**Background**

A road research institute measures the thickness of asphalt layers with an impulse radar. Its staff need a hand-pushed radar cart that one person can take out in a van and roll along a lane. The antenna, its electronics and a laptop travel on the cart.

**Goals**

- Radar centred near 900 MHz, with a 200 ns time window.
- The signal that goes straight from transmitter to receiver is lowered by at least 60 dB, and can be trimmed on site.
- The antenna's height above the road is set by hand, without tools, from 200 mm or less to 600 mm or more.
- Grip and keyboard stand 700 to 900 mm above the road.
- Seven hours' work on one charge, from a 19 V laptop supply.

**Constraints**

- Five carts a year. Parts and materials cost at most 2,500 euros without the laptop, with no money for tooling.
- At most 16 kg complete, so that one person can load it.
- Packed with the laptop shut: at most 1,600 long, 750 wide and 1,000 mm high.
- Rated loads besides its own equipment: 8 kg on the instrument shelf and 4 kg on the antenna's platform.
- The grip takes 240 N downward, when the loaded cart is tipped up a kerb, and 140 N upward, when it is skidded round.
- Whatever the operator lifts the antenna by takes 100 N.
- With both rated loads the cart clears ridges 25 mm high.
- Walking pace, up to 1.4 m/s, at 0 to 40 °C. The antenna stays out in rain; the operator covers the instruments.
- The cart's structure must not add echoes that mask the road's.
- It carries a 15.6 inch laptop, 380 x 258 mm and 2.6 kg, joined by USB.

---

## What the brief asks of the structure

Two demands pull apart. The radar wants no long metal near the antenna, and the kerb wants a stiff handle. Five carts a year rule out moulds.

The kerb case sets the strength. The rear axle is the pivot and the grip lies 330 mm behind it. The rated loads add (40 N x 609 mm + 80 N x 170 mm) / 330 mm = 115 N at the grip. The empty cart needs an estimated 127 N, so the total is 242 N, within 1 % of the brief's 240 N.

## Choices of layout

| Question | Chosen | Rejected, and why |
|---|---|---|
| Frame | Fused polypropylene water pipe, 25 mm | Aluminium tube: stiffer, but long metal members echo |
| Stiffness | Glass-fibre rods inside the pipes | A brace under the handle: takes the operator's knee room and does nothing for the rails |
| Antenna height | Platform on four posts, clamped by hand | Pin holes: fixed steps and weaker posts. Lead screw: long metal beside the antenna |
| Antenna | One transmitting dipole between two receiving ones | One transmitter and one receiver: nothing cancels the direct pulse |
| Handle | Fixed | Folding: hinges in the most loaded place, and the van has room without them |

Pipe and socket fittings are sold ready-made and need little more than a saw and a fusion heater. This choice serves the cost limit most.

## A plastic frame made for the kerb

Each handle arm takes 120 N. At the coupling's mouth, 246 mm from the grip, bare pipe with a 4.2 mm wall sees 120 x 246 / 1,236 mm³ = 24 MPa. PP yields at about 23 MPa, so bare pipe fails.

Rods of 14 mm therefore run through both rails, both rear posts and both arms, and through the fittings in their line. Rod against pipe, the bending stiffness is 75 to 13 N·m². If a rod carried the whole moment at the post, it would see 120 x 330 / 269 mm³ = 147 MPa, against about 600 MPa. The rods lie loosely in the 16.6 mm bore, so the pipe bends first and keeps part of the load: an estimated 13 MPa.

No rod bridges the corner on top of each rear post. The elbow there carries the whole moment in plain PP: 120 x 330 / 3,052 mm³ = 13 MPa, without the notch at its inner corner. That peak has to be worked out before release; if it is too high, the corner needs a gusset or a stronger elbow.

Between neighbouring fittings a short nipple makes the joint. Bored 14.5 mm for the rod, it sees up to 120 x 330 / 1,360 mm³ = 29 MPa without the rod's help. Plain PP would yield, so the nipples are glass-filled PP, which still fuses to the fittings.

## Wheels without a through-axle

A steel rod across the cart would echo. Each 130 mm wheel instead runs on its own brass stub axle, melted into a plug that is fused into the corner tee. The wheel's 12.2 mm plain bore turns on a 12 mm journal. At 1.4 m/s that is 206 rpm and 0.13 m/s of sliding, so no rolling bearing is needed. The bolt tightens on the journal's end, whose length leaves the wheel 0.5 mm of end play.

In the kerb case the two rear wheels carry everything. With a cart at the 16 kg limit that is (28 kg x 9.81 + 240 N) / 2 = 257 N each, more than the 245 N of a wheel rated 25 kg. The wheels are therefore rated 50 kg, or 490 N, which leaves 233 N for the jolt of the kerb.

## Raising the antenna by hand

Four collars, 64 mm long and bored 27 mm, slide on the 25 mm posts. The 2 mm of play lets the posts lean without locking them. With the deck's top at 302 mm, travel is 138 mm down and 379 mm up, until the collars meet the fittings.

A wing screw in each collar presses a curved brass shoe on the post. At 0.3 N·m an M5 screw gives 0.3 / (0.2 x 0.005) = 300 N. With friction of 0.2 at the shoe and at the post's far side, four clamps hold 480 N. The carriage and its rated load weigh about 70 N.

The operator lifts by the mast, 44 mm ahead of the collars' middle. The carriage's rear cross pipe lies 199 mm behind it, where a pull would tilt the carriage. Three screws hold the mast's upper pipe in blind dimples. At 100 N they bear with 100 / (3 x 3 x 1.15 mm) = 10 MPa.

The deck is 20 mm polystyrene foam, which the radar hardly sees. Plywood of that size would add over 3 kg to every lift. Foam cannot take clamping, so the antenna box stands on legs that pass through it to the carriage's pipes.

## Cancelling the direct pulse

Half a wave at 900 MHz is 167 mm; the dipoles are 162 mm across their wings. Three identical boards lie 38 mm apart. The upper receiver is the lower one turned over, with a feeder of equal length, so the two direct pulses oppose each other in the combiner. Whatever lies near one receiver needs a twin near the other: an aluminium disc on the floor mirrors the mast's flange, and ribs mirror ribs. Two trimmers are reached through a plugged hole in the lid.

## Pieces, materials and processes

| Pieces | Material | Process, and what it asks |
|---|---|---|
| Frame and carriage pipes | PP | Sawn square, some drilled; 16 or 14 mm enters each fused socket |
| Nipples | PP-GF30 | Sawn from rod, drilled |
| Cores of rails, rear posts and arms | Pultruded glass-fibre rod, listed as phenolic laminate | Sawn; those in rails and arms drilled for a pin |
| Mast pipes and sleeve | PP | Sawn, bored or turned, drilled in a jig |
| Axle plugs, front stubs; stub axles | PP; brass | Turned |
| Shelf bearers' cores; dipole spacers | Acetal | Sawn; turned; both tapped |
| Collars, antenna box, lid | PA12 | Sintered from powder, no tool; wide screw holes for shrinkage |
| Clamp shoes | Brass | Sawn, milled hollow |
| Deck; shelf | Foam; plywood | Routed flat |
| Case, battery straps and stops | Aluminium 5052, 1.5 mm | Laser and bend |
| Mast stem, balance disc | Aluminium 6061 | Turned from one bar size |
| Lid gasket; shield cans; boards | Foam; brass; FR4 | Laser-cut; laser and bend; etched |

Bought parts include fittings, wheels, battery, connectors, seals and fasteners. Nylon screws hold lid, dipoles and box.

## Power, boards and cables

A 12 V, 3.4 Ah lead battery feeds 3.3 W, or 23.1 Wh in seven hours. At 0 °C a lead battery gives about 85 % of its rating, and over seven hours about 90 % of that. One of 2.3 Ah would give 27.6 x 0.85 x 0.9 = 21 Wh, which is too little. The 3.4 Ah one gives 40.8 x 0.85 x 0.9 = 31 Wh when new, and 25 Wh once age has taken a fifth. It lies on its side, 67 mm high, and makes the case 77 mm high.
 Four boards sit in the case on the shelf: control, delay, receiver and power. Pulser and combiner sit in the antenna box, so the fast pulse travels only a short feeder. One coaxial cable carries trigger and 12 V down through the mast, the other brings the echo back. Both hang in a loop from the mast's top to the upper cross pipe between the rear posts.

The loop is about 1.1 m long. With the antenna at its highest, the way round the shelf's front edge takes about 1.03 m.

Four hook-and-loop pairs hold the laptop: 50 cm² x 7 N/cm² = 350 N in shear.

## Order of assembly and service

1. Fuse the side rails, sliding in and pinning each core before the last tee. Join them with the cross members, then add axles and posts.
2. Build the carriage and slide its collars down the posts before these are capped.
3. Fuse the upper frame, drop in the post cores, and fuse on the cored handle. Fit the wheels.
4. Lay on the deck, screw the filled antenna box to the carriage from below, lead its two cables through the lid, and close it.
5. Thread the cables on through the mast, then crimp on their outer plugs.
6. Fit shelf, case and laptop, tie the cables, and trim the direct pulse.

Wheels, box lid and case cover come off with screws. The fused frame does not come apart; a broken pipe is cut out.

## Check against the brief

| Target | Verdict |
|---|---|
| 16 kg | 13.5 kg estimated; to be weighed |
| 1,600 x 750 x 1,000 mm packed | Met: 1,403 x 638 x 875, antenna lowered |
| Antenna 200 to 600 mm, no tools | Range met: lowest dipole at 176 to 693. To be tested: cable slack at the top, and the hanging cables that the rising deck lifts |
| Grip and keyboard 700 to 900 mm | Met at rest: 776 and 840 |
| 8 kg and 4 kg | To be tested, for creep and clamp grip |
| Grip 240 N down, 140 N up | To be tested, once the peak in the post-top elbows is worked out; the sharing between pipe and rod is estimated |
| 100 N lift | To be tested; the mast's dimples see 10 MPa |
| 25 mm ridges | To be tested: 47.5 mm under the rails' fittings, less an estimated 19 of sag and creep; 46 mm under the front stubs |
| Seven hours | To be tested in the cold: 23.1 Wh needed, and at 0 °C an estimated 31 Wh from a new battery and 25 Wh from an aged one |
| 19 V charging | Provided, at 0.2 A |
| 900 MHz, 200 ns | Designed in; to be tested |
| 60 dB | To be tested |
| Rain on the antenna | To be tested; gasket, O-rings and five drains |
| No masking echoes | To be tested; clamps, stub axles, small screws, the mast's stem, the cables' braids and the electronics case remain metal |
| 1.4 m/s, 0 to 40 °C | To be tested; PP creeps faster when warm |
| Laptop, 2.6 kg, USB | Met: pads hold 350 N against 26 N of weight; USB socket on the case |
| 2,500 euros, no tooling | Not costed, so the parts list must be priced before release; stock pipe, bought fittings and processes without moulds serve it, and the few drilling jigs are made from offcuts of pipe and plywood, as there is no money for tooling |

Besides the peak in the post-top elbows, one load is still to be worked out before release: the jolt of the kerb, which comes on top of the 257 N on each rear wheel.

Weak spots I accept:

- The handle is springy. At 240 N the grip sinks by an estimated 100 mm.
- The electronics case is not rainproof.

design.py (build123d, millimetres) builds the pieces and their assembly, and ends with product, the parts list, where each made piece names the folder of its shop programs. Its other words: bodies: what moves as one, the first standing still; joins: how the copies of a body hold; joints: a tree, each at 0 in the pose drawn; after: joints that move first; holds_by: the pair that keeps a setting, or hand, or load; loose: taken away before the rest moves; stops: copies that meet at the end of a range; rolls: how it runs on the floor; cables: drawn only; order: each copy with the way it comes from, and how far; show: about six seconds of the product at work; comes_out: pulls right out; along: threaded on before the wire is fixed; carries: the load of its use; yearly: how many are made in a year; spec: the ratings, loads, sizes and flows of such a product; tools: tool points with their payload. Part 1 of 3:

FILE: design.py
"""Hand-pushed ground-penetrating radar cart: a frame of fused polypropylene pipe, a sliding antenna deck, and a shelf for the radar and its laptop."""

from math import atan2, cos, degrees, hypot, radians, sin, tan

from build123d import *


# Pipe and socket fittings, PP-R to ISO 15874
PIPE_D, PIPE_WALL = 25, 4.2
THIN_D, THIN_WALL = 20, 3.4
REACH, THIN_REACH = 32, 26  # from a fitting's centre to its mouths
SOCKET, THIN_SOCKET = 16, 14
INSET, THIN_INSET = REACH - SOCKET, THIN_REACH - THIN_SOCKET  # from a fitting's centre to a pipe's end
FITTING_WALL, RIM_H, RIM_L = 4, 1, 4
BEAD = 2  # room for the fusion bead between two fittings
PITCH, THIN_PITCH = 2 * REACH + BEAD, 2 * THIN_REACH + BEAD
COUPLING_L = 50

# Frame: x from the front axle to the rear, y from the middle
WHEEL_D = 130
AXLE_Z = WHEEL_D / 2
WHEELBASE, RAIL_Y = 990, 240
HOOP_X, HOOP_Z = 172, 724
POST_X, BEARER_Z = 678, 710
REAR_Y = RAIL_Y - PITCH
BRACE_Z, HANDLE_Z = BEARER_Z - PITCH, BEARER_Z + PITCH
COUPLING_X = WHEELBASE + REACH + BEAD + COUPLING_L / 2
GRIP_X = 1320  # the grip is lifted with about 70 N to skid the rear wheels round, and pressed down to take the front ones up a kerb
BEARER_SPAN = hypot(WHEELBASE - POST_X, RAIL_Y - REAR_Y)
BEARER_ANGLE = degrees(atan2(RAIL_Y - REAR_Y, WHEELBASE - POST_X))
STUB_Y, STUB_D, STUB_L, STUB_RIM_D, STUB_RIM_L, STUB_BORE, STUB_DEEP = 96, 31, 10, 38, 3, 17, 20
LEAD_IN = 0.5
BEARER_CORE_D, CORE_END, CORE_SCREW_L = 14, 15, 12  # a rod that enters even the thickest pipe's 15.2 bore

# Glass-fibre rods, which neither creep nor echo like metal, run through the rails, the rear posts and the handle's arms, and through the fittings in their line.
# Pressed down with 240 N, the grip tips the cart with both its rated loads: 13 MPa in the PP, 25 in the glass-filled nipples and 85 in the rods
ROD_D, NIPPLE_BORE, NIPPLE_MOUTH = 14, 14.5, 17
ROD_SHORT = 2  # a rod ends inside the pipe that is fused last, clear of the heater
POST_CORE_Z, ARM_CORE_X = AXLE_Z - 7, WHEELBASE + 6  # one stands in its tee, the other reaches to its elbow's outer wall
RAIL_CORE_Z = AXLE_Z - (PIPE_D - ROD_D) / 2 + PIPE_WALL  # it lies on the floor of the bore
PIN_D, PIN_L, PIN_WALL, PIN_TAPER, PIN_SLOT = 3, 16, 0.3, 0.6, 0.36  # ISO 13337; pipe and rod are drilled for it together, from below
RAIL_PIN_X, ARM_PIN_X = 60, GRIP_X - 60  # where they bend least

# Wheels and axles
TYRE_W, TYRE_R, RIM_D, RIM_BORE, RIM_W = 26, 8, 104, 86, 22
SPOKES, SPOKE_ROOT, SPOKE_TIP, SPOKE_T = 6, 13, 10, 14
HUB_D, HUB_END_D, HUB_IN, HUB_OUT, HUB_BORE = 34, 20, 11, 18, 12.2  # hub
PLUG_FLANGE_D, PLUG_FLANGE, PLUG_BORE = 33, 2, 16
SHANK_D, SHANK_L, SHOULDER_D, SHOULDER_T, JOURNAL_D = PLUG_BORE + 0.1, SOCKET + PLUG_FLANGE, 24, 3, 12
AXLE_D, AXLE_L, AXLE_THREAD, AXLE_CORE, AXLE_DRILLED = 8, 16, 17, 6.8, 20  # the bolt and its hole
THRUST_BORE, THRUST_T, END_PLAY, HUB_WASHER_D, HUB_WASHER_T = 13, 2.5, 0.5, 24, 2
JOURNAL_L = HUB_IN + HUB_OUT + 2 * THRUST_T + END_PLAY
PLUG_Y = RAIL_Y + REACH + PLUG_FLANGE
WHEEL_Y = PLUG_Y + SHOULDER_T + THRUST_T + END_PLAY / 2 + HUB_IN
OUTER_Y = PLUG_Y + SHOULDER_T + JOURNAL_L
SPOKE_ANGLES = (88, 92, 3, 25)

# Deck and its carriage
DECK_L, DECK_W, DECK_T, DECK_X, DECK_TOP, DECK_R = 616, 432, 20, 440, 302, 3
CARRIAGE_Z = DECK_TOP - DECK_T - (THIN_D / 2 + FITTING_WALL + RIM_H)
CARRIAGE_Y = 120
BOW_X, BOW_Z = POST_X - THIN_PITCH, CARRIAGE_Z - THIN_PITCH  # the dropped bow ties the rails at the rear; the deck is lifted by its mast
COLLAR_D, COLLAR_L, COLLAR_EDGE = 46, 64, 1.5
COLLAR_BORE = 27  # room for the posts to lean and the carriage to bow without cocking the collars
COLLAR_SEAT, ARM_SCREW_Y, ARM_BOSS_Y = 16, 30, 40  # from the post's axis to the arm's end, its cross screw and the socket's mouth
ARM_BOSS_D, ARM_FLATS, ARM_SOCKET_D, ARM_SCREW_L = 28, 26, 20.4, 35
SHOE_W, SHOE_H, SHOE_T, SHOE_WEB, SHOE_LIFT, POCKET_PLAY = 18, 20, 6, 3, 0.8, 0.6
CLAMP_NUT_W, CLAMP_NUT_T = 8, 2.7  # DIN 562
SHOE_X = PIPE_D / 2 + SHOE_WEB
CLAMP_NUT_X = SHOE_X + SHOE_LIFT + CLAMP_NUT_T
WING_SCREW_D, WING_SCREW_L, WING_SPAN, WING_HIGH, WING_TURNS = 5, 12, 26, 13, 10
DECK_DOWN = AXLE_Z + REACH + COLLAR_L / 2 - CARRIAGE_Z
DECK_UP = BEARER_Z - REACH - COLLAR_L / 2 - CARRIAGE_Z

# Antenna box
BOX_X, BOX_L, BOX_W, BOX_H, LID_H, BOX_R = 381, 186, 280, 70, 30, 8
BOX_WALL, TONGUE_IN, TONGUE_W, TONGUE_H, TONGUE_PLAY = 3, 1.7, 4, 4, 0.5
GASKET_T, GASKET_GAP = 3, 2  # closed-cell foam, squeezed by a third
LEDGE, LEDGE_H = 1.5, 4
PILLAR_D, PILLAR_IN, PILLAR_STOP_D = 16, 10, 8
LID_HOLE, LID_SINK_D, LID_SINK = 5, 9, 3.2  # 1 wider than the M4 screw and its head, for the uneven shrinkage of two sintered pieces
LID_INSERT_D, LID_INSERT_L, LEG_INSERT_D, LEG_INSERT_L, INSERT_ROOM = 5.6, 8, 6.4, 9.5, 2  # the holes of M4 and M5 heat-set inserts
LEG_X, LEG_D, LEG_WRAP, DECK_PLAY, RAIL_SADDLE_D, RAIL_SADDLE_T = 50, 14, 3, 1, 14, 2
RIB_T, RIB_H, RIB_X, RIB_Y, SEAT_T, DISC_PLAY = 12, 6, 36, 44, 2, 1
BOSS_D, BOSS_ROOT_D, BOSS_PILOT, BOSS_DEEP = 8, 12, 2.3, 9
FEEDER_X, HOLDER_Y, HOLDER_OVER = 48, 60, 3  # slotted posts hold the two feeders
DRAIN_X, DRAIN_Y, DRAIN_D, SPOUT_D, SPOUT_DRIP = 68, 96, 5, 9, 3  # a drain under the mast and one in each corner; their spouts end below the deck
LIMBER_X, LIMBER_Y, LIMBER_W, LIMBER_H = 56, 104, 6, 3  # tunnels let water through the floor's ribs
TRIM_HOLE, TRIM_PLUG_D, TRIM_PLUG_T, TRIM_PLUG_L, TRIM_TIGHT = 16, 19, 1, 6, 0.6
FLOOR_Z, LID_Z, LID_TOP = DECK_TOP + BOX_WALL, DECK_TOP + BOX_H, DECK_TOP + BOX_H + LID_H
MID_Z = (DECK_TOP + LID_TOP) / 2

# Three dipoles, half a wave long at 900 MHz. The transmitting one lies in the box's middle plane; half a turn about y takes the lower receiving one,
# with its feeder and all that lies near it, into the upper one, so that their direct pulses are equal and opposite
WING_L, WING_W, FEED_GAP = 76, 64, 10
DIPOLE_L, DIPOLE_W, DIPOLE_Y, DIPOLE_PITCH, DIPOLE_JACK_Y = 166, 72, -84, 38, 29
SPACER_D, SPACER_X, SPACER_Y, SPACER_THREAD, SPACER_DRILLED = 10, 76, 29, 13, 15
STUD_L, STUD_UP, STACK_BOSS_D, STACK_NUT_W, STACK_NUT_T, NUT_SLOT_H = 20, 0.6, 14, 7, 3.2, 4.2

# Mast. It stands over the deck's centre of mass, and the deck is lifted by its sleeve or its upper pipe.
STEM_NECK_D, STEM_NECK_L, STEM_BORE = 18, 31, 11
STEM_FLANGE_D, STEM_FLANGE_T, STEM_PCD, STEM_SPIGOT_D, STEM_SPIGOT_L = 60, 5, 48, 16.9, 40
MAST_SEAT_D, MAST_SEAT_L, WASHER_T = 17, 42, 0.5
STEM_Z = LID_TOP - BOX_WALL - SEAT_T
MAST_FOOT, MAST_TOP, MAST_SCREW_UP = STEM_Z + STEM_NECK_L, 982, 13
SLEEVE_Z, SLEEVE_D, SLEEVE_L, SLEEVE_SCREW_IN, SLEEVE_SCREWS = 502, 40, 152, 15, 3
SLEEVE_WALL, SLEEVE_BORE, SLEEVE_SEAT_D, SLEEVE_SEAT_L, SLEEVE_SCREW_L = 8.1, 24, 25.5, 48, 10
DIMPLE_D, DIMPLE_DEEP = 3.2, 1.5  # the sleeve's six screws stand in these
RING_CORD, STEM_RING_D, GROOVE_W, GROOVE_DEEP, SLEEVE_RING_IN = 2, 22, 2.7, 1.5, 28  # O-rings, squeezed by a quarter
FERRITE_D, FERRITE_BORE, FERRITE_L, FERRITES = 23.3, 12.5, 13.7, 4  # over the coating
NOSE_D, NOSE_L = 23, 2  # the upper pipe's cone opens the O-ring, and then seats on the sleeve's shoulder
GROMMET_D, GROMMET_SEAT_D, GROMMET_L, GROMMET_PITCH = 20, 18.5, 10, 7.5  # the seat squeezes the rubber by 10 to 20 %, which closes it on both cables
WRAP_D, WRAP_RISE, WRAP_R, WRAP_ANGLE = 15, 5, 22, 60
UPPER_MAST_Z = SLEEVE_Z + SLEEVE_L - SLEEVE_SEAT_L - NOSE_L * (SLEEVE_BORE - NOSE_D) / (PIPE_D - NOSE_D)

# Shelf
SHELF_X, SHELF_L, SHELF_W, SHELF_T, SHELF_R = 820, 264, 480, 6, 4
SADDLE_D, SADDLE_T, SHELF_SCREW_AT, SINK_D = 16, 5.5, (90, 230), 11.2  # measured along a bearer from its post
SHELF_Z = BEARER_Z + PIPE_D / 2 + SADDLE_T

# Electronics case
CASE_X, CASE_L, CASE_W, CASE_H, FOOT_D, FOOT_H = 822, 268, 370, 77, 16, 3
SHEET_T, BEND_R, RELIEF, FLANGE_H, WALL_PLAY = 1.5, 1.5, 1, 18, 0.2
EDGE_BREAK = 0.3  # on both faces of base and cover, all round their outlines
COVER_SCREW_X, COVER_SCREW_Z, COVER_HOLE = (-100, 0, 100), 10, 4
FOOT_X, FOOT_Y = 110, 140
CLINCH_3, CLINCH_4, STANDOFF_L = 4.2, 5.4, 10
SWITCH_Y, CHARGE_Y, LAMP_Y, REAR_PANEL_Z = -115, -85, -140, 24
SWITCH_HOLE, CHARGE_HOLE, LAMP_HOLE = 15, 8.2, 8
BATTERY_AT, BATTERY_L, BATTERY_W, BATTERY_H, BATTERY_TABS = (50, 64), 134, 60, 67, (-57, -34)  # it lies on its side
TAB_L, TAB_W, TAB_T, CLIP_L, CLIP_ON = 10, 4.8, 0.8, 17, 7  # 4.8 mm push-on tabs
STRAP_W, STRAP_FOOT, STRAP_Y = 20, 20, 17
PAD_L, PAD_T, PAD_GAP = 24, 4, 3  # foam, squeezed by a quarter, takes up the tolerances of battery and strap
STRAP_HALF, STRAP_H = BATTERY_W / 2 + PAD_GAP + SHEET_T, BATTERY_H + PAD_GAP + SHEET_T
STRAP_HOLE_X = STRAP_HALF + 12
STOP_W, STOP_H, STOP_FOOT, STOP_HOLE_X, STOP_HOLE_Y = 40, 26, 18, 12, 12
STOP_Y = BATTERY_L / 2 + PAD_GAP
CASE_Z = SHELF_Z + SHELF_T + FOOT_H

# Boards and the places of their sockets
PCB_T, PCB_HOLE, PCB_EDGE, CARD_EDGE, PCB_R = 1.6, 3.2, 5, 8, 2
CARD_L, CARD_W, HEAD_L, HEAD_W = 70, 80, 70, 54  # the four boards in the case, the two in the antenna box
WALL_GAP = 0.8
FRONT_ROW = -CASE_L / 2 + SHEET_T + WALL_GAP + CARD_L / 2
CARDS = {"Control board": (FRONT_ROW, 130), "Delay board": (FRONT_ROW, 44), "Receiver board": (FRONT_ROW, -42), "Power board": (50, -115)}
HEADS = {"Pulser board": (0, 44), "Combiner board": (0, 104)}
SMA_D, SMA_PITCH, SMA_HOLE, SMA_AXIS, SMA_FLANGE, SMA_NOSE, SMA_MATE = 6.35, 0.706, 6.5, 6.5, 5.1, 19.5, 5  # SMA, 1/4-36; bulkhead jack Amphenol 132203-12
SMA_SLOT = SMA_HOLE + 0.6  # upright, for the tolerance of the wall's bend
SMA_JACK_H, SMA_PLUG_L, ANGLE_AXIS, ANGLE_L, MARKER_L = 9.5, 26, 16, 17.5, 34
SMA_LEG_AT, SMA_LEG_HOLE, SMA_PIN_HOLE, LEG_L = 2.54, 1.7, 1.5, 3.5
PANEL_JACK_X = -CARD_L / 2 - WALL_GAP + SMA_FLANGE
MMCX_D, MMCX_H, MMCX_BORE, MMCX_MATE, MMCX_AXIS, MMCX_L, MMCX_GRIP = 3.5, 4, 2.4, 2.8, 6, 11, 0.01  # MMCX, snap-on
USB_W, USB_H, USB_L, USB_PLAY, USB_PLUG_L = 12, 11, 16.5, 0.4, 32  # USB-B receptacle
USB_X = -CARD_L / 2 - WALL_GAP - SHEET_T  # its mouth is flush with the wall
USB_LEG_X, USB_LEG_Y, USB_LEG_HOLE = 10.3, 6, 2.3
FUSE_AT, FUSE_HOLE = (3, 20.5), 2.7
SERIES = {"XH": (2.5, 5.8, 7, 9.5, 3), "PH": (2, 4.5, 6, 8, 2)}  # JST: pitch, the header's width and height, the height with its plug, and amperes
HEADER_FLOOR, PLUG_GRIP = 1.5, 0.04
SOCKET_KINDS = {  # series, ways, and the names of header and plug; no lead fits the header of another
    "video": ("XH", 2, "Header", "Wire plug"), "logic": ("XH", 3, "Logic header", "Logic plug"), "analogue": ("PH", 2, "Analogue header", "Analogue plug"),
    "radar": ("XH", 4, "Radar header", "Radar plug"), "battery": ("XH", 5, "Battery header", "Battery plug"), "loom": ("XH", 6, "Loom header", "Loom plug"), "bus": ("XH", 7, "Bus header", "Bus plug"),
}
HEADERS = {  # board, place and kind
    "video in": ("Control board", 28, -20, "video"), "video out": ("Receiver board", 28, 10, "video"),
    "logic out": ("Power board", -28, 20, "logic"), "logic in": ("Control board", 28, 21, "logic"),
    "analogue out": ("Power board", -28, -21.5, "analogue"), "analogue in": ("Receiver board", 28, -23.5, "analogue"),
    "radar out": ("Power board", -28, 0, "radar"), "radar in": ("Delay board", 28, -12, "radar"), "battery": ("Power board", 28, 21, "battery"), "loom": ("Power board", 28, 1, "loom"),
    "bus out": ("Control board", 28, 0, "bus"), "bus in": ("Delay board", 28, 16, "bus"),
}
JACKS = {  # upright SMA jacks, and the way that the cable leaves each
    "strobe out": ("Delay board", -8, -30, 0), "strobe in": ("Receiver board", -8, 30, 0), "trigger": ("Pulser board", -26, 0, -58), "echo": ("Combiner board", 0, -20.5, -60),
}
FEEDS = {"lower": ("Combiner board", -23, 8, 180), "pulse": ("Pulser board", 0, -21.5, -90), "upper": ("Combiner board", 23, 8, 0)}  # MMCX jacks, one for each dipole
CANS = {"Receiver board": (-3, 0), "Pulser board": (0, 0), "Combiner board": (0, 3)}
CAN_W, CAN_H, CAN_T, CAN_HOLE, TRIMMER_PITCH = 32.3, 8, 0.5, 3.5, 9

# Laptop, mouse and camera
LAPTOP_X, LAPTOP_L, LAPTOP_W, LAPTOP_H, LAPTOP_FOOT = 837, 258, 380, 26, 2
HINGE_X, HINGE_Z, HINGE_R, HINGE_Y, SCREEN_L, LID_OPEN, LID_WIDEST = -122, 28, 8, 140, 248, 107, 135
PICTURE_W, PICTURE_H, PANE_RIM, PANE_ROOM, PANE_T = 345, 194, 4, 2, 2  # 15.6 inches
KEY_ROWS, KEY_COLUMNS, KEY_PITCH, KEYS_X = 6, 18, 19, -45
PORT_X, PORT_Z, MOUSE_PORT_X, USB_A_L = -12, 15, -60, 30
HOOK_L, HOOK_W, HOOK_X, HOOK_Y = 50, 25, 70, 120  # four pairs of hook-and-loop pads, as thick as the laptop's feet, hold it with 350 N in shear and let it be peeled off
LAPTOP_Z = CASE_Z + CASE_H
MOUSE_AT = (930, 20, LAPTOP_Z + LAPTOP_H)
MOUSE_ROWS = [(0, 0, 39, 23), (6, 0, 43, 27), (13, 2, 42, 28), (20, 5, 36, 25), (26, 8, 27, 20), (30, 11, 16, 13), (32, 12, 6, 5)]  # height, middle, half length, half width
CAMERA_X, CAMERA_TOP, CAMERA_W, CAMERA_T, CAMERA_H = 1038, 555, 62, 24, 94
LENS_D, LENS_X, LENS_DOWN, BARREL_D, BARREL_L = 46, -3, 62, 34, 14
EYE_UP, EYE_D, STRAP_CORD, STRAP_BEAD_Z = 4, 5, 3, 602
TIE_Y, TIE_R, TIE_SHIFT, TIE_ANGLE = (-60, 10), 15.5, 3, 45

# Cables
WIRE_D, THIN_COAX_D, COAX_D, USB_D, CORD_D = 1.5, 2.5, 5, 4, 2
COAX_PITCH = COAX_D + 0.2

# Clearance holes, ISO 273 medium, and coarse pitches
CLEAR = {3: 3.4, 4: 4.5, 5: 5.5}
THREAD_PITCH = {3: 0.5, 4: 0.7, 5: 0.8, 8: 1.25}

UP, DOWN, FRONT, BACK, NEAR, FAR = (0, 0, 1), (0, 0, -1), (-1, 0, 0), (1, 0, 0), (0, -1, 0), (0, 1, 0)
ON, UNDER = (Align.CENTER, Align.CENTER, Align.MIN), (Align.CENTER, Align.CENTER, Align.MAX)
SIDES = (-1, 1)


def corners(x, y):
    return [(a * x, b * y) for a in SIDES for b in SIDES]


def at(origin, z=UP, x=None):
    return Plane(origin=origin, z_dir=z, x_dir=x).location


def circles(builder, d):
    return builder.edges().filter_by(GeomType.CIRCLE).filter_by(lambda edge: abs(2 * edge.radius - d) < 0.001)


def bearer_point(side, along):
    return POST_X + along * cos(radians(BEARER_ANGLE)), side * (RAIL_Y - along * sin(radians(BEARER_ANGLE)))


SHELF_SCREWS = [(side, *bearer_point(side, along)) for side in SIDES for along in SHELF_SCREW_AT]
PILLARS = corners(BOX_L / 2 - PILLAR_IN, BOX_W / 2 - PILLAR_IN)
LEGS, DIPOLE_HOLES, FEET = corners(LEG_X, CARRIAGE_Y), corners(SPACER_X, SPACER_Y), corners(FOOT_X, FOOT_Y)
DRAINS = [(0, 0), *corners(DRAIN_X, DRAIN_Y)]
DECK_HOLES = [(BOX_X - DECK_X + x, y) for x, y in LEGS + DRAINS]
SPACERS = [(x, DIPOLE_Y + y) for x, y in DIPOLE_HOLES]
CARD_HOLES, HEAD_HOLES = corners(CARD_L / 2 - CARD_EDGE, CARD_W / 2 - PCB_EDGE), corners(HEAD_L / 2 - PCB_EDGE, HEAD_W / 2 - PCB_EDGE)
OUTLINES = {  # each board's length, width, screw holes and their size
    **dict.fromkeys(CARDS, (CARD_L, CARD_W, CARD_HOLES, PCB_HOLE)), **dict.fromkeys(HEADS, (HEAD_L, HEAD_W, HEAD_HOLES, PCB_HOLE)), "Dipole board": (DIPOLE_L, DIPOLE_W, DIPOLE_HOLES, CLEAR[4]),
}
STANDOFFS = [(x + u, y + v) for x, y in CARDS.values() for u, v in CARD_HOLES]
BOSSES = [(x + u, y + v) for x, y in HEADS.values() for u, v in HEAD_HOLES]
STRAP_SCREWS = [(BATTERY_AT[0] + x, BATTERY_AT[1] + y) for x, y in corners(STRAP_HOLE_X, STRAP_Y) + corners(STOP_HOLE_X, STOP_Y + STOP_HOLE_Y)]
STEM_SCREWS = [(STEM_PCD / 2 * cos(radians(a)), STEM_PCD / 2 * sin(radians(a))) for a in range(45, 360, 90)]
SLEEVE_HOLES = [(z, (cos(radians(a)), sin(radians(a)), 0)) for z in (SLEEVE_SCREW_IN, SLEEVE_L - SLEEVE_SCREW_IN) for a in range(-90, 270, 360 // SLEEVE_SCREWS)]
RAIL_HOLES = [BOX_X + side * LEG_X - HOOP_X - THIN_INSET for side in SIDES]
BEARER_HOLES = [along - INSET for along in SHELF_SCREW_AT]
CORE_SCREW_AT = sum(SHELF_SCREW_AT) / 2
CORE_HOLE = CORE_SCREW_AT - INSET
CORE_THREADS = [(3, CORE_HOLE), *[(5, z) for z in BEARER_HOLES]]
BEARER_CORE_UP = (PIPE_D - BEARER_CORE_D) / 2 - PIPE_WALL  # its screw draws the rod up against the wall
STACK_Z, HEAD_Z = MID_Z - DIPOLE_PITCH - PCB_T / 2, MID_Z - MMCX_AXIS - PCB_T  # the undersides of the lowest dipole, and of pulser and combiner
TRIM_AT = Vector(HEADS["Combiner board"]) + CANS["Combiner board"] + (TRIMMER_PITCH / 2, 0)
PANEL_Z = STANDOFF_L + PCB_T

# Cut lengths
FRONT_RAIL_L = HOOP_X - 2 * INSET
MIDDLE_RAIL_L = POST_X - HOOP_X - 2 * INSET
REAR_RAIL_L = WHEELBASE - POST_X - 2 * INSET
FRONT_SIDE_L = RAIL_Y - STUB_Y - 2 * INSET
FRONT_MIDDLE_L = 2 * STUB_Y - 2 * INSET
CROSS_PIPE_L = 2 * REAR_Y - 2 * INSET
NIPPLE_L = PITCH - 2 * INSET
HOOP_POST_L = HOOP_Z - AXLE_Z - 2 * INSET
HOOP_BAR_L = 2 * RAIL_Y - 2 * INSET
SHELF_POST_L = BEARER_Z - AXLE_Z - 2 * INSET
REAR_POST_L = BRACE_Z - AXLE_Z - 2 * INSET
BEARER_L = BEARER_SPAN - 2 * INSET
HANDLE_ARM_X = COUPLING_X + COUPLING_L / 2 - SOCKET
HANDLE_ARM_L = GRIP_X - INSET - HANDLE_ARM_X
RAIL_CORE_L = WHEELBASE - INSET - ROD_SHORT
POST_CORE_L = HANDLE_Z - INSET - ROD_SHORT - POST_CORE_Z
ARM_CORE_L = GRIP_X - INSET - ROD_SHORT - ARM_CORE_X
LOWER_TIE_L = 2 * RAIL_Y - 2 * THIN_INSET
CARRIAGE_ARM_L = RAIL_Y - COLLAR_SEAT - CARRIAGE_Y - THIN_INSET
CARRIAGE_CROSS_L = 2 * CARRIAGE_Y - 2 * THIN_INSET
CARRIAGE_RAIL_L = BOW_X - HOOP_X - 2 * THIN_INSET
CARRIAGE_NIPPLE_L = THIN_PITCH - 2 * THIN_INSET
LOWER_MAST_L = SLEEVE_Z + SLEEVE_SEAT_L - MAST_FOOT
UPPER_MAST_L = MAST_TOP - UPPER_MAST_Z
SPACER_L = DIPOLE_PITCH - PCB_T
PIN_HOLES = {"Front rail": RAIL_PIN_X - INSET, "Rail core": RAIL_PIN_X, "Handle arm": ARM_PIN_X - HANDLE_ARM_X, "Arm core": ARM_PIN_X - ARM_CORE_X}
ARM_HOLE = CARRIAGE_ARM_L + COLLAR_SEAT - ARM_SCREW_Y
LOWER_DIMPLES = [(SLEEVE_Z + z - MAST_FOOT, way) for z, way in SLEEVE_HOLES[:SLEEVE_SCREWS]]
UPPER_DIMPLES = [(SLEEVE_Z + z - UPPER_MAST_Z, way) for z, way in SLEEVE_HOLES[SLEEVE_SCREWS:]]


# ---------------------------------------------------------------- pipework


def pipe(length, d=PIPE_D, wall=PIPE_WALL, holes=(), hole=CLEAR[5], both_walls=True):
    """A length of pipe along z, drilled from +x at the heights in holes."""
    with BuildPart() as part:
        with BuildSketch():
            Circle(d / 2)
            Circle(d / 2 - wall, mode=Mode.SUBTRACT)
        extrude(amount=length)
        for z in holes:
            with Locations(at((d, 0, z), BACK)):
                Cylinder(hole / 2, 2 * d if both_walls else d, align=UNDER, mode=Mode.SUBTRACT)
    return part.part


def make_front_rail():
    return pipe(FRONT_RAIL_L, holes=[PIN_HOLES["Front rail"]], hole=PIN_D, both_walls=False)


def make_middle_rail():
    return pipe(MIDDLE_RAIL_L)


def make_rear_rail():
    return pipe(REAR_RAIL_L)


def make_front_side_pipe():
    return pipe(FRONT_SIDE_L)


def make_front_middle_pipe():
    return pipe(FRONT_MIDDLE_L)


def make_cross_pipe():
    return pipe(CROSS_PIPE_L)


def make_nipple():
    """Of glass-filled PP, because the handle's whole moment crosses the gap between two fittings. Its bore guides a core"""
    with BuildPart() as nipple:
        Cylinder(PIPE_D / 2, NIPPLE_L, align=ON)
        Hole(NIPPLE_BORE / 2)
        chamfer(circles(nipple, NIPPLE_BORE), (NIPPLE_MOUTH - NIPPLE_BORE) / 2)
    return nipple.part


def rod(length, holes=()):
    """A length of rod along z, drilled along x for a pin at the heights in holes."""
    with BuildPart() as part:
        Cylinder(ROD_D / 2, length, align=ON)
        for z in holes:
            with Locations(at((0, 0, z), BACK)):
                Hole(PIN_D / 2)
    return part.part


def make_rail_core():
    return rod(RAIL_CORE_L, [PIN_HOLES["Rail core"]])


def make_post_core():
    return rod(POST_CORE_L)


def make_arm_core():
    return rod(ARM_CORE_L, [PIN_HOLES["Arm core"]])


def make_hoop_post():
    return pipe(HOOP_POST_L)


def make_hoop_bar():
    return pipe(HOOP_BAR_L)


def make_shelf_post():
    return pipe(SHELF_POST_L)


def make_rear_post():
    return pipe(REAR_POST_L)


def make_shelf_bearer():
    with BuildPart() as bearer:
        add(pipe(BEARER_L, holes=BEARER_HOLES, both_walls=False))
        with Locations(at((0, 0, CORE_HOLE), BACK)):
            Cylinder(CLEAR[3] / 2, PIPE_D, align=ON, mode=Mode.SUBTRACT)
    return bearer.part


def make_bearer_core():
    """The nut for two of the shelf's screws. A screw of its own fixes it in the bearer before that is fused, and stays"""
    with BuildPart() as core:
        with Locations((0, 0, BEARER_HOLES[0] - CORE_END)):
            Cylinder(BEARER_CORE_D / 2, BEARER_HOLES[-1] - BEARER_HOLES[0] + 2 * CORE_END, align=ON)
        for d, z in CORE_THREADS:
            with Locations(at((0, 0, z), BACK)):
                Cylinder(d / 2, PIPE_D, mode=Mode.SUBTRACT)
    return core.part


def make_handle_arm():
    return pipe(HANDLE_ARM_L, holes=[PIN_HOLES["Handle arm"]], hole=PIN_D, both_walls=False)


def make_lower_tie():
    return pipe(LOWER_TIE_L, THIN_D, THIN_WALL)


def make_carriage_arm():
    return pipe(CARRIAGE_ARM_L, THIN_D, THIN_WALL, [ARM_HOLE], CLEAR[4])


def make_carriage_cross():
    return pipe(CARRIAGE_CROSS_L, THIN_D, THIN_WALL)


def make_carriage_rail():
    return pipe(CARRIAGE_RAIL_L, THIN_D, THIN_WALL, RAIL_HOLES)


def make_carriage_nipple():
    return pipe(CARRIAGE_NIPPLE_L, THIN_D, THIN_WALL)


def dimples(places):
    """Blind, so that no water gets into the mast."""
    return Locations(*[at((0, 0, z), way) * Pos(0, 0, PIPE_D / 2 - DIMPLE_DEEP) for z, way in places])


def make_lower_mast():
    with BuildPart() as mast:
        add(pipe(LOWER_MAST_L, holes=[MAST_SCREW_UP], hole=CLEAR[3]))
        Cylinder(MAST_SEAT_D / 2, MAST_SEAT_L, align=ON, mode=Mode.SUBTRACT)
        with dimples(LOWER_DIMPLES):
            Cylinder(DIMPLE_D / 2, PIPE_WALL, align=ON, mode=Mode.SUBTRACT)
    return mast.part


def make_upper_mast():
    with BuildPart() as mast:
        with BuildSketch(Plane.XZ):
            bore, seat, outside = PIPE_D / 2 - PIPE_WALL, GROMMET_SEAT_D / 2, PIPE_D / 2
            Polygon((bore, 0), (NOSE_D / 2, 0), (outside, NOSE_L), (outside, UPPER_MAST_L), (seat, UPPER_MAST_L), (seat, UPPER_MAST_L - GROMMET_L), (bore, UPPER_MAST_L - GROMMET_L), align=None)
        revolve(axis=Axis.Z)
        chamfer(mast.edges().group_by(Axis.Z)[-1], LEAD_IN)
        with dimples(UPPER_DIMPLES):
            Cylinder(DIMPLE_D / 2, PIPE_WALL, align=ON, mode=Mode.SUBTRACT)
    return mast.part


def mouths(body, ways, d, reach, depth):
    """A fitting's body with a rim and a pipe socket at the end of each way."""
    with BuildPart() as fitting:
        add(body)
        with Locations(*[at(Vector(way) * reach, way) for way in ways]):
            Cylinder(d / 2 + FITTING_WALL + RIM_H, RIM_L, align=UNDER)
            Cylinder(d / 2, depth, align=UNDER, mode=Mode.SUBTRACT)
            Cone(d / 2, d / 2 + LEAD_IN, LEAD_IN, align=UNDER, mode=Mode.SUBTRACT)
    return fitting.part


def tee(d, reach, depth, outlet=False):
    """The run lies along z, the branch along +x and a 20 mm side outlet along +y."""
    r, bore = d / 2 + FITTING_WALL, d / 2 - 2.5
    with BuildPart() as body:
        Cylinder(r, 2 * reach)
        with Locations(at((0, 0, 0), BACK)):
            Cylinder(r - 0.25, reach, align=ON)
        if outlet:
            with Locations(at((0, THIN_REACH, 0), FAR)):
                Cylinder(THIN_D / 2 + 3, THIN_REACH, align=UNDER)
                Cylinder(THIN_D / 2, THIN_SOCKET, align=UNDER, mode=Mode.SUBTRACT)
                Cylinder(THIN_D / 2 - 2.5, THIN_REACH, align=UNDER, mode=Mode.SUBTRACT)
        Cylinder(bore, 2 * reach, mode=Mode.SUBTRACT)
        with Locations(at((0, 0, 0), BACK)):
            Cylinder(bore - 0.5, reach, align=ON, mode=Mode.SUBTRACT)
    return mouths(body.part, (UP, DOWN, BACK), d, reach, depth)


def elbow(d, reach, depth):
    """The sockets open along +z and +x."""
    r, bore = d / 2 + FITTING_WALL, d / 2 - 2.5
    bend = r + 0.5
    with BuildPart() as body:
        with BuildSketch(Plane.XY.offset(bend)):
            Circle(r)
            Circle(bore, mode=Mode.SUBTRACT)
        revolve(axis=Axis((bend, 0, bend), NEAR), revolution_arc=90)
        with Locations(at((0, 0, bend)), at((bend, 0, 0), BACK, DOWN)):
            Cylinder(r, reach - bend, align=ON)
    return mouths(body.part, (UP, BACK), d, reach, depth)


def make_tee():
    return tee(PIPE_D, REACH, SOCKET)


def make_side_outlet_tee():
    """A tee with a 20 mm socket fused to its side, as one piece"""
    return tee(PIPE_D, REACH, SOCKET, outlet=True)


def make_small_tee():
    return tee(THIN_D, THIN_REACH, THIN_SOCKET)


def make_elbow():
    return elbow(PIPE_D, REACH, SOCKET)


def make_small_elbow():
    return elbow(THIN_D, THIN_REACH, THIN_SOCKET)


def make_coupling():
    with BuildPart() as body:
        Cylinder(PIPE_D / 2 + FITTING_WALL, COUPLING_L)
        Cylinder(PIPE_D / 2 - 2.5, COUPLING_L, mode=Mode.SUBTRACT)
    return mouths(body.part, (UP, DOWN), PIPE_D, COUPLING_L / 2, SOCKET)


def make_front_stub():
    """Closes a spare branch of the front axle; its spigot points to -z."""
    with BuildPart() as stub:
        Cylinder(PIPE_D / 2, SOCKET, align=UNDER)
        chamfer(stub.edges().sort_by(Axis.Z)[0], LEAD_IN)
        Cylinder(STUB_D / 2, STUB_L, align=ON)
        with Locations((0, 0, STUB_L)):
            Cylinder(STUB_RIM_D / 2, STUB_RIM_L, align=UNDER)
        chamfer(stub.edges().sort_by(Axis.Z)[-1], LEAD_IN)
        with Locations((0, 0, -SOCKET)):
            Cylinder(STUB_BORE / 2, STUB_DEEP, align=ON, mode=Mode.SUBTRACT)
    return stub.part


def make_axle_plug():
    """Fused into a corner tee, it carries the axle insert"""
    with BuildPart() as plug:
        Cylinder(PIPE_D / 2, SOCKET, align=UNDER)
        chamfer(plug.edges().sort_by(Axis.Z)[0], LEAD_IN)
        Cylinder(PLUG_FLANGE_D / 2, PLUG_FLANGE, align=ON)
        Hole(PLUG_BORE / 2)
    return plug.part


def make_axle_insert():
    """A stub axle whose knurled shank is melted into the plug up to the shoulder. The bolt is tightened on the journal's end, whose length gives the wheel its play"""
    with BuildPart() as axle:
        Cylinder(SHANK_D / 2, SHANK_L, align=UNDER)
        Cylinder(SHOULDER_D / 2, SHOULDER_T, align=ON)
        Cylinder(JOURNAL_D / 2, SHOULDER_T + JOURNAL_L, align=ON)
        chamfer(axle.edges().group_by(Axis.Z)[0] + axle.edges().group_by(Axis.Z)[-1], LEAD_IN)
        with Locations((0, 0, SHOULDER_T + JOURNAL_L)):
            Cylinder(AXLE_D / 2, AXLE_THREAD, align=UNDER, mode=Mode.SUBTRACT)
            Cylinder(AXLE_CORE / 2, AXLE_DRILLED, align=UNDER, mode=Mode.SUBTRACT)
    return axle.part


def make_collar():
    """Slides on a post; the carriage's arm enters from +y, the wing screw from +x. Pockets in the bore hold the clamp's nut and shoe, and the post shuts them in."""
    from_axis = (Align.MIN, Align.CENTER, Align.CENTER)
    with BuildPart() as collar:
        Cylinder(COLLAR_D / 2, COLLAR_L)
        chamfer(circles(collar, COLLAR_D), COLLAR_EDGE)
        with BuildSketch(Plane.XZ):
            Circle(ARM_BOSS_D / 2)
            Rectangle(ARM_FLATS, ARM_BOSS_D + 1, mode=Mode.INTERSECT)
        extrude(amount=-ARM_BOSS_Y)
        Hole(COLLAR_BORE / 2)
        chamfer(circles(collar, COLLAR_BORE), LEAD_IN)
        with Locations(at((0, ARM_BOSS_Y, 0), FAR)):
            Cylinder(ARM_SOCKET_D / 2, ARM_BOSS_Y - COLLAR_SEAT, align=UNDER, mode=Mode.SUBTRACT)
            Cone(ARM_SOCKET_D / 2, ARM_SOCKET_D / 2 + LEAD_IN, LEAD_IN, align=UNDER, mode=Mode.SUBTRACT)
        with Locations(at((0, ARM_SCREW_Y, 0), BACK)):
            Cylinder(CLEAR[4] / 2, COLLAR_D, mode=Mode.SUBTRACT)
        Box(SHOE_X + SHOE_LIFT, SHOE_W + POCKET_PLAY, SHOE_H + POCKET_PLAY, align=from_axis, mode=Mode.SUBTRACT)
        Box(CLAMP_NUT_X, CLAMP_NUT_W + POCKET_PLAY, CLAMP_NUT_W + POCKET_PLAY, align=from_axis, mode=Mode.SUBTRACT)
        with Locations(at((0, 0, 0), BACK)):
            Cylinder(CLEAR[WING_SCREW_D] / 2, COLLAR_D, align=ON, mode=Mode.SUBTRACT)
    return collar.part


def make_clamp_shoe():
    """Spreads the wing screw's force over the post, whose axis is z"""
    with BuildPart() as shoe:
        with BuildSketch():
            with Locations((SHOE_X - SHOE_T / 2, 0)):
                Rectangle(SHOE_T, SHOE_W)
            Circle(PIPE_D / 2, mode=Mode.SUBTRACT)
        extrude(amount=SHOE_H / 2, both=True)
    return shoe.part


# ---------------------------------------------------------------- wheels


def make_wheel_centre():
    with BuildPart() as centre:
        Cylinder(RIM_D / 2, RIM_W)
        Cylinder(RIM_BORE / 2, RIM_W, mode=Mode.SUBTRACT)
        chamfer(circles(centre, RIM_BORE), 3)
        with BuildSketch():
            with PolarLocations(0, SPOKES):
                Polygon((0, -SPOKE_ROOT / 2), (RIM_BORE / 2 + 2, -SPOKE_TIP / 2), (RIM_BORE / 2 + 2, SPOKE_TIP / 2), (0, SPOKE_ROOT / 2), align=None)
        extrude(amount=SPOKE_T / 2, both=True)
        Cylinder(HUB_D / 2, SPOKE_T + 4)
        Cylinder(HUB_END_D / 2, HUB_IN, align=UNDER)
        Cone(HUB_D / 2 - 2, HUB_END_D / 2, HUB_OUT, align=ON)
        for side in SIDES:
            with BuildSketch(Plane.XY.offset(side * SPOKE_T / 2)):
                with PolarLocations((HUB_D + RIM_BORE) / 4, SPOKES):
                    SlotOverall((RIM_BORE - HUB_D) / 2 - 3, SPOKE_TIP - 4)
            extrude(amount=-side * 4, mode=Mode.SUBTRACT)
        Hole(HUB_BORE / 2)
    return centre.part


def make_tyre():
    with BuildPart() as tyre:
        Cylinder(WHEEL_D / 2, TYRE_W)
        fillet(circles(tyre, WHEEL_D), TYRE_R)
        Hole(RIM_D / 2)
        chamfer(circles(tyre, RIM_D), (TYRE_W - RIM_W) / 2)
    return tyre.part


# ---------------------------------------------------------------- deck, antenna and mast


def make_deck():
    with BuildPart() as deck:
        with BuildSketch():
            RectangleRounded(DECK_L, DECK_W, DECK_R)
            with Locations(*DECK_HOLES):
                Circle((LEG_D + DECK_PLAY) / 2, mode=Mode.SUBTRACT)
        extrude(amount=DECK_T)
    return deck.part


def box_outline(inward=0):
    with BuildSketch() as outline:
        RectangleRounded(BOX_L - 2 * inward, BOX_W - 2 * inward, BOX_R - inward)
    return outline.sketch


def seal_face():
    """The gasket lies on it: all round the box, and on the four pillars."""
    with BuildSketch() as face:
        add(box_outline(TONGUE_IN))
        add(box_outline(TONGUE_IN + TONGUE_W), mode=Mode.SUBTRACT)
        with Locations(*PILLARS):
            Circle(PILLAR_D / 2)
    return face.sketch


def ribs(seat):
    """They stand on z = 0. In the lid they take a knock on the mast from the pad round the stem's flange; the floor has the same, for the dipoles' balance"""
    with BuildPart() as part:
        with Locations(*[(side * RIB_X, 0) for side in SIDES]):
            Box(RIB_T, BOX_W - BOX_WALL, RIB_H, align=ON)
        with Locations(*[(0, side * RIB_Y) for side in SIDES]):
            Box(BOX_L - BOX_WALL, RIB_T, RIB_H, align=ON)
        Box(2 * RIB_X, 2 * RIB_Y, RIB_H, align=ON)
        with Locations((0, 0, seat)):
            Cylinder((STEM_FLANGE_D + DISC_PLAY) / 2, RIB_H, align=ON, mode=Mode.SUBTRACT)
    return part.part


def make_antenna_box():
    """Every bay of its floor leads to a drain. Four legs reach through the deck and sit on the carriage's rails, whose screws enter them from below."""
    rail, head, stack, middle, top = CARRIAGE_Z - DECK_TOP, HEAD_Z - DECK_TOP, STACK_Z - DECK_TOP, MID_Z - DECK_TOP, BOX_H + TONGUE_H
    holders = [(side * FEEDER_X, HOLDER_Y) for side in SIDES]
    with BuildPart() as box:
        extrude(box_outline(), BOX_H)
        extrude(Pos(0, 0, BOX_H) * box_outline(-LEDGE), -LEDGE_H)
        extrude(Pos(0, 0, BOX_WALL) * box_outline(BOX_WALL), BOX_H, mode=Mode.SUBTRACT)
        extrude(Pos(0, 0, BOX_H) * seal_face(), TONGUE_H, both=True)
        add(Pos(0, 0, BOX_WALL) * ribs(0))
        with BuildSketch(Plane.XY.offset(BOX_WALL)):
            with Locations(*corners(LIMBER_X, RIB_Y)):
                Rectangle(LIMBER_W, RIB_T)
            with Locations(*corners(RIB_X, LIMBER_Y)):
                Rectangle(RIB_T, LIMBER_W)
        extrude(amount=LIMBER_H, mode=Mode.SUBTRACT)
        with Locations(*DRAINS):
            Cylinder(SPOUT_D / 2, DECK_T + SPOUT_DRIP, align=UNDER)
        with Locations(*[(x, y, BOX_WALL) for x, y in DRAINS]):
            CounterSinkHole(DRAIN_D / 2, SPOUT_D / 2, counter_sink_angle=120)
        with Locations(*PILLARS):
            Cylinder(PILLAR_D / 2, BOX_H, align=ON)
        with Locations(*[(x, y, top) for x, y in PILLARS]):
            Cylinder(LID_INSERT_D / 2, LID_INSERT_L + INSERT_ROOM, align=UNDER, mode=Mode.SUBTRACT)
        with Locations(*BOSSES):
            Cone(BOSS_ROOT_D / 2, BOSS_D / 2, head, align=ON)
        with Locations(*[(x, y, head) for x, y in BOSSES]):
            Cylinder(BOSS_PILOT / 2, BOSS_DEEP, align=UNDER, mode=Mode.SUBTRACT)
        with Locations(*holders):
            Cylinder(BOSS_D / 2, middle + HOLDER_OVER, align=ON)
        with Locations(*[(x, y, middle - THIN_COAX_D / 2) for x, y in holders]):
            Box(THIN_COAX_D, 2 * BOSS_D, BOSS_D, align=ON, mode=Mode.SUBTRACT)
        with Locations(*SPACERS):
            Cylinder(STACK_BOSS_D / 2, stack, align=ON)
        with Locations(*[(x, y, BOX_WALL) for x, y in SPACERS]):
            Cylinder(CLEAR[4] / 2, stack, align=ON, mode=Mode.SUBTRACT)
        with BuildSketch(Plane.XY.offset(BOX_WALL)):  # slots for the nuts that hold the dipoles, open toward each other
            with Locations(*[(side * SPACER_X, DIPOLE_Y) for side in SIDES]):
                Rectangle(STACK_NUT_W + POCKET_PLAY, 2 * SPACER_Y + STACK_NUT_W / cos(radians(30)) + POCKET_PLAY)
        extrude(amount=NUT_SLOT_H, mode=Mode.SUBTRACT)
        with Locations(*LEGS):
            Cylinder(LEG_D / 2, -rail - THIN_D / 2 + LEG_WRAP, align=UNDER)
        with Locations(*[at((0, side * CARRIAGE_Y, rail), BACK) for side in SIDES]):
            Cylinder(THIN_D / 2, BOX_L, mode=Mode.SUBTRACT)
        with Locations(*[(x, y, rail) for x, y in LEGS]):
            Cylinder(LEG_INSERT_D / 2, THIN_D / 2 + LEG_INSERT_L + INSERT_ROOM, align=ON, mode=Mode.SUBTRACT)
    return box.part


def make_box_lid():
    """Its skirt covers the gasket, and a stop on each pillar sets the squeeze."""
    inside, seal = LID_H - BOX_WALL, TONGUE_H + GASKET_GAP
    with BuildPart() as lid:
        extrude(box_outline(), LID_H)
        fillet(lid.edges().group_by(Axis.Z)[-1], BOX_WALL)
        extrude(box_outline(BOX_WALL), inside, mode=Mode.SUBTRACT)
        extrude(box_outline(TONGUE_IN - TONGUE_PLAY), seal, mode=Mode.SUBTRACT)
        extrude(Pos(0, 0, seal) * seal_face(), TONGUE_H)
        with Locations(*[(x, y, seal) for x, y in PILLARS]):
            Cylinder(PILLAR_D / 2, inside - seal, align=ON)
            Cylinder(PILLAR_STOP_D / 2, GASKET_GAP, align=UNDER)
        add(at((0, 0, inside), DOWN, BACK) * ribs(SEAT_T))
        with Locations((0, 0, inside - SEAT_T)):
            add(ring(STEM_RING_D + 2 * GROOVE_W, STEM_RING_D, GROOVE_DEEP), mode=Mode.SUBTRACT)
        with Locations((0, 0, LID_H)):
            Hole(STEM_NECK_D / 2 + TONGUE_PLAY / 2)
            with Locations(*STEM_SCREWS):
                Hole(CLEAR[3] / 2)
            with Locations(*PILLARS):
                CounterBoreHole(LID_HOLE / 2, LID_SINK_D / 2, LID_SINK)
            with Locations(TRIM_AT):
                Hole(TRIM_HOLE / 2)  # the combiner's two trimmers are set through it, with lid and mast in place
    return lid.part


def make_lid_gasket():
    """Its four eyes seal round the lid's screws"""
    with BuildPart() as gasket:
        extrude(seal_face(), GASKET_T)
        with Locations(*PILLARS):
            Hole((PILLAR_STOP_D + POCKET_PLAY) / 2)
    return gasket.part


def make_trim_plug():
    """Shuts the lid's hole over the trimmers"""
    with BuildPart() as plug:
        Cylinder(TRIM_PLUG_D / 2, TRIM_PLUG_T, align=ON)
        Cylinder((TRIM_HOLE + TRIM_TIGHT) / 2, TRIM_PLUG_L, align=UNDER)
        chamfer(plug.edges().group_by(Axis.Z)[0] + plug.edges().group_by(Axis.Z)[-1], LEAD_IN)
    return plug.part


def make_balance_disc():
    """On the box's floor it mirrors the stem's flange under the lid, so that both receiving dipoles see the same metal"""
    with BuildPart() as disc:
        Cylinder(STEM_FLANGE_D / 2, STEM_FLANGE_T, align=UNDER)
        Hole(STEM_BORE / 2)
    return disc.part


def make_dipole_spacer():
    """Tapped M4 at both ends"""
    with BuildPart() as spacer:
        Cylinder(SPACER_D / 2, SPACER_L, align=ON)
        chamfer(spacer.edges().filter_by(GeomType.CIRCLE), LEAD_IN)
        with Locations(at((0, 0, SPACER_L)), at((0, 0, 0), DOWN)):
            Cylinder(4 / 2, SPACER_THREAD, align=UNDER, mode=Mode.SUBTRACT)
            Cylinder((4 - THREAD_PITCH[4]) / 2, SPACER_DRILLED, align=UNDER, mode=Mode.SUBTRACT)
    return spacer.part

def make_mast_stem():
    """Its flange lies under the lid, at z = 0."""
    with BuildPart() as stem:
        Cylinder(STEM_FLANGE_D / 2, STEM_FLANGE_T, align=UNDER)
        Cylinder(STEM_NECK_D / 2, STEM_NECK_L, align=ON)
        Cylinder(STEM_SPIGOT_D / 2, STEM_NECK_L + STEM_SPIGOT_L, align=ON)
        Hole(STEM_BORE / 2)
        chamfer(stem.edges().group_by(Axis.Z)[-1] + stem.edges().group_by(Axis.Z)[0], LEAD_IN)
        with Locations(*STEM_SCREWS):
            Hole(3 / 2)
        with Locations(at((0, 0, STEM_NECK_L + MAST_SCREW_UP), BACK)):
            Cylinder(3 / 2, STEM_NECK_D, mode=Mode.SUBTRACT)
    return stem.part


def make_mast_sleeve():
    with BuildPart() as sleeve:
        Cylinder(SLEEVE_D / 2, SLEEVE_L, align=ON)
        Hole(SLEEVE_BORE / 2)
        with Locations((0, 0, SLEEVE_L - SLEEVE_RING_IN)):
            Cylinder(PIPE_D / 2 + GROOVE_DEEP, GROOVE_W, mode=Mode.SUBTRACT)
        with Locations(at((0, 0, SLEEVE_L)), at((0, 0, 0), DOWN)):
            Cylinder(SLEEVE_SEAT_D / 2, SLEEVE_SEAT_L, align=UNDER, mode=Mode.SUBTRACT)
        chamfer(sleeve.edges().group_by(Axis.Z)[-1] + sleeve.edges().group_by(Axis.Z)[0], LEAD_IN)
        with Locations(*[at((0, 0, z), way) for z, way in SLEEVE_HOLES]):
            Cylinder(3 / 2, SLEEVE_D, align=ON, mode=Mode.SUBTRACT)
    return sleeve.part


def round_cables(d):
    """A disc with a hole for each antenna cable."""
    with BuildSketch() as disc:
        Circle(d / 2)
        with GridLocations(0, GROMMET_PITCH, 1, 2):
            Circle(COAX_D / 2, mode=Mode.SUBTRACT)
    return disc.sketch


def make_mast_grommet():
    """It seals each antenna cable in a hole of its own, flush with the mast's top; the cables are threaded before their plugs are crimped on"""
    with BuildPart() as grommet:
        extrude(round_cables(GROMMET_D), -GROMMET_L)
        chamfer(circles(grommet, GROMMET_D), LEAD_IN)
    return grommet.part


def make_cable_wrap():
    """Tape wound between and round the cables: it sheds the rain that runs down them, and eases their bend toward the shelf."""
    with BuildPart() as wrap:
        extrude(round_cables(WRAP_D), WRAP_RISE)
        revolve(wrap.faces().sort_by(Axis.Z)[-1], Axis((WRAP_R, 0, WRAP_RISE), FAR), WRAP_ANGLE)
    return wrap.part


# ---------------------------------------------------------------- shelf and case


def make_shelf():
    with BuildPart() as shelf:
        with BuildSketch():
            RectangleRounded(SHELF_L, SHELF_W, SHELF_R)
        extrude(amount=SHELF_T)
        with Locations(*[(x - SHELF_X, y, SHELF_T) for _, x, y in SHELF_SCREWS]):
            CounterSinkHole(CLEAR[5] / 2, SINK_D / 2, counter_sink_angle=90)
        with Locations(*[(CASE_X - SHELF_X + x, y, SHELF_T) for x, y in FEET]):
            Hole(CLEAR[4] / 2)
    return shelf.part


def saddle_washer(pipe_d, d, thick):
    """Its flat face lies on z = 0, and its pipe under it, along x."""
    with BuildPart() as saddle:
        Cylinder(d / 2, thick + 2, align=UNDER)
        with Locations(at((0, 0, -thick - pipe_d / 2), BACK)):
            Cylinder(pipe_d / 2, 2 * d, mode=Mode.SUBTRACT)
        Hole(CLEAR[5] / 2)
    return saddle.part


def make_saddle_washer():
    return saddle_washer(PIPE_D, SADDLE_D, SADDLE_T)


def make_rail_saddle():
    return saddle_washer(THIN_D, RAIL_SADDLE_D, RAIL_SADDLE_T)


def channel(wide, high, t=SHEET_T, r=BEND_R):
    """The section of a sheet with two edges bent up, by its outside sizes."""
    with BuildSketch() as section:
        with Locations((0, high)):
            RectangleRounded(wide, 2 * high, r + t)
            RectangleRounded(wide - 2 * t, 2 * high - 2 * t, r, mode=Mode.SUBTRACT)
            Rectangle(2 * wide, 2 * high, align=(Align.CENTER, Align.MIN), mode=Mode.SUBTRACT)
    return section.sketch


def cut_edges(sheet):
    """Where the narrow faces that the laser leaves meet the sheet's two sides."""
    cuts = sheet.faces().filter_by(lambda face: face.area < face.outer_wire().length * SHEET_T / 2)
    return cuts.edges().filter_by(lambda edge: abs(edge.length - SHEET_T) > 0.001)


def make_case_base():
    """The floor with the front and rear walls, and two flanges for the cover's screws."""
    bend, wide, high = BEND_R + SHEET_T, CASE_W - 2 * SHEET_T, CASE_H - SHEET_T
    with BuildPart() as base:
        extrude(Plane.XZ * channel(CASE_L, high), wide / 2 - bend - RELIEF, both=True)
        extrude(Plane.YZ * channel(wide, FLANGE_H), CASE_L / 2 - bend - RELIEF, both=True)
        for side in SIDES:
            with BuildSketch(Plane.YZ.offset(side * CASE_L / 2)) as wall:
                with Locations((0, high)):
                    Rectangle(wide - 2 * WALL_PLAY, high - bend - RELIEF, align=(Align.CENTER, Align.MAX))
                fillet(wall.vertices().group_by(Axis.Y)[-1], BEND_R)
            extrude(amount=-side * SHEET_T)
        chamfer(cut_edges(base), EDGE_BREAK)
        with BuildSketch():
            with Locations(*STANDOFFS, *STRAP_SCREWS):
                Circle(CLINCH_3 / 2)
            with Locations(*FEET):
                Circle(CLINCH_4 / 2)
        extrude(amount=SHEET_T, mode=Mode.SUBTRACT)
        with BuildSketch(Plane.XZ):
            with Locations(*[(x, COVER_SCREW_Z) for x in COVER_SCREW_X]):
                Circle(CLINCH_3 / 2)
        extrude(amount=CASE_W, both=True, mode=Mode.SUBTRACT)
        with BuildSketch(Plane.YZ.offset(-CASE_L / 2)):
            with Locations(*[(CARDS[name][1], PANEL_Z + SMA_AXIS) for name in ("Delay board", "Receiver board")]):
                SlotOverall(SMA_SLOT, SMA_HOLE, rotation=90)
            with Locations((CARDS["Control board"][1], PANEL_Z + USB_H / 2)):
                Rectangle(USB_W + 2 * USB_PLAY, USB_H + 2 * USB_PLAY)
        extrude(amount=SHEET_T, mode=Mode.SUBTRACT)
        with BuildSketch(Plane.YZ.offset(CASE_L / 2)):
            for y, d in ((SWITCH_Y, SWITCH_HOLE), (CHARGE_Y, CHARGE_HOLE), (LAMP_Y, LAMP_HOLE)):
                with Locations((y, REAR_PANEL_Z)):
                    Circle(d / 2)
        extrude(amount=-SHEET_T, mode=Mode.SUBTRACT)
    return base.part


def make_case_cover():
    """Its top lies on z = 0 and its sides point to +z; it is fitted upside down, and its sides spring over the base's flanges."""
    with BuildPart() as cover:
        extrude(Plane.YZ * channel(CASE_W, CASE_H), CASE_L / 2, both=True)
        chamfer(cut_edges(cover), EDGE_BREAK)
        with BuildSketch(Plane.XZ):
            with Locations(*[(x, CASE_H - COVER_SCREW_Z) for x in COVER_SCREW_X]):
                Circle(COVER_HOLE / 2)
        extrude(amount=CASE_W, both=True, mode=Mode.SUBTRACT)
    return cover.part


def make_battery_strap():
    """A hat with its crown on z = 0; it is fitted upside down"""
    bend = BEND_R + SHEET_T
    with BuildPart() as strap:
        extrude(Plane.XZ * channel(2 * STRAP_HALF, STRAP_H - bend), STRAP_W / 2, both=True)
        with BuildSketch(Plane.XZ) as foot:
            with Locations((STRAP_HALF - SHEET_T, STRAP_H)):
                RectangleRounded(4 * STRAP_FOOT, 4 * bend, bend, align=(Align.MIN, Align.MAX))
                with Locations((SHEET_T, -SHEET_T)):
                    RectangleRounded(4 * STRAP_FOOT, 4 * bend, BEND_R, align=(Align.MIN, Align.MAX), mode=Mode.SUBTRACT)
                Rectangle(STRAP_FOOT + SHEET_T, bend, align=(Align.MIN, Align.MAX), mode=Mode.INTERSECT)
            mirror(about=Plane.YZ)
        extrude(foot.sketch, STRAP_W / 2, both=True)
        with Locations(*[(side * STRAP_HOLE_X, 0, STRAP_H) for side in SIDES]):
            Hole(CLEAR[3] / 2)
    return strap.part


def make_battery_stop():
    """An angle whose back, at y = 0, faces the battery's end"""
    with BuildPart() as stop:
        extrude(Plane.YZ * Pos(STOP_FOOT, 0) * channel(2 * STOP_FOOT, STOP_H), STOP_W / 2, both=True)
        split(bisect_by=Plane((0, STOP_FOOT, 0), z_dir=NEAR))
        with Locations(*[(side * STOP_HOLE_X, STOP_HOLE_Y, SHEET_T) for side in SIDES]):
            Hole(CLEAR[3] / 2)
    return stop.part


def make_shield_can():
    """Its top lies on z = 0, with holes for a trimming tool; it is soldered down by its four walls"""
    with BuildPart() as can:
        for plane in (Plane.XZ, Plane.YZ):
            extrude(plane * channel(CAN_W, CAN_H, CAN_T, CAN_T), CAN_W / 2 - 3 * CAN_T, both=True)
        with GridLocations(TRIMMER_PITCH, 0, 3, 1):
            Hole(CAN_HOLE / 2)
    return can.part


def board(name, jacks=(), holes=()):
    """The bare board, with the holes for its screws and for the legs of its larger parts"""
    length, width, screws, screw_hole = OUTLINES[name]
    with BuildPart() as part:
        with BuildSketch():
            RectangleRounded(length, width, PCB_R)
            with Locations(*screws):
                Circle(screw_hole / 2, mode=Mode.SUBTRACT)
            for jack in [*jacks, *[(x, y) for on, x, y, _ in JACKS.values() if on == name]]:
                with Locations(jack):
                    Circle(SMA_PIN_HOLE / 2, mode=Mode.SUBTRACT)
                    with Locations(*corners(SMA_LEG_AT, SMA_LEG_AT)):
                        Circle(SMA_LEG_HOLE / 2, mode=Mode.SUBTRACT)
            for place, d in holes:
                with Locations(place):
                    Circle(d / 2, mode=Mode.SUBTRACT)
        extrude(amount=PCB_T)
    return part.part


def make_control_board():
    return board("Control board", holes=[((USB_X + USB_LEG_X, side * USB_LEG_Y), USB_LEG_HOLE) for side in SIDES])


def make_delay_board():
    return board("Delay board", [(PANEL_JACK_X, 0)])


def make_receiver_board():
    return board("Receiver board", [(PANEL_JACK_X, 0)])


def make_power_board():
    return board("Power board", holes=[(FUSE_AT, FUSE_HOLE)])


def make_pulser_board():
    return board("Pulser board")


def make_combiner_board():
    return board("Combiner board")


def make_dipole_board():
    return board("Dipole board")
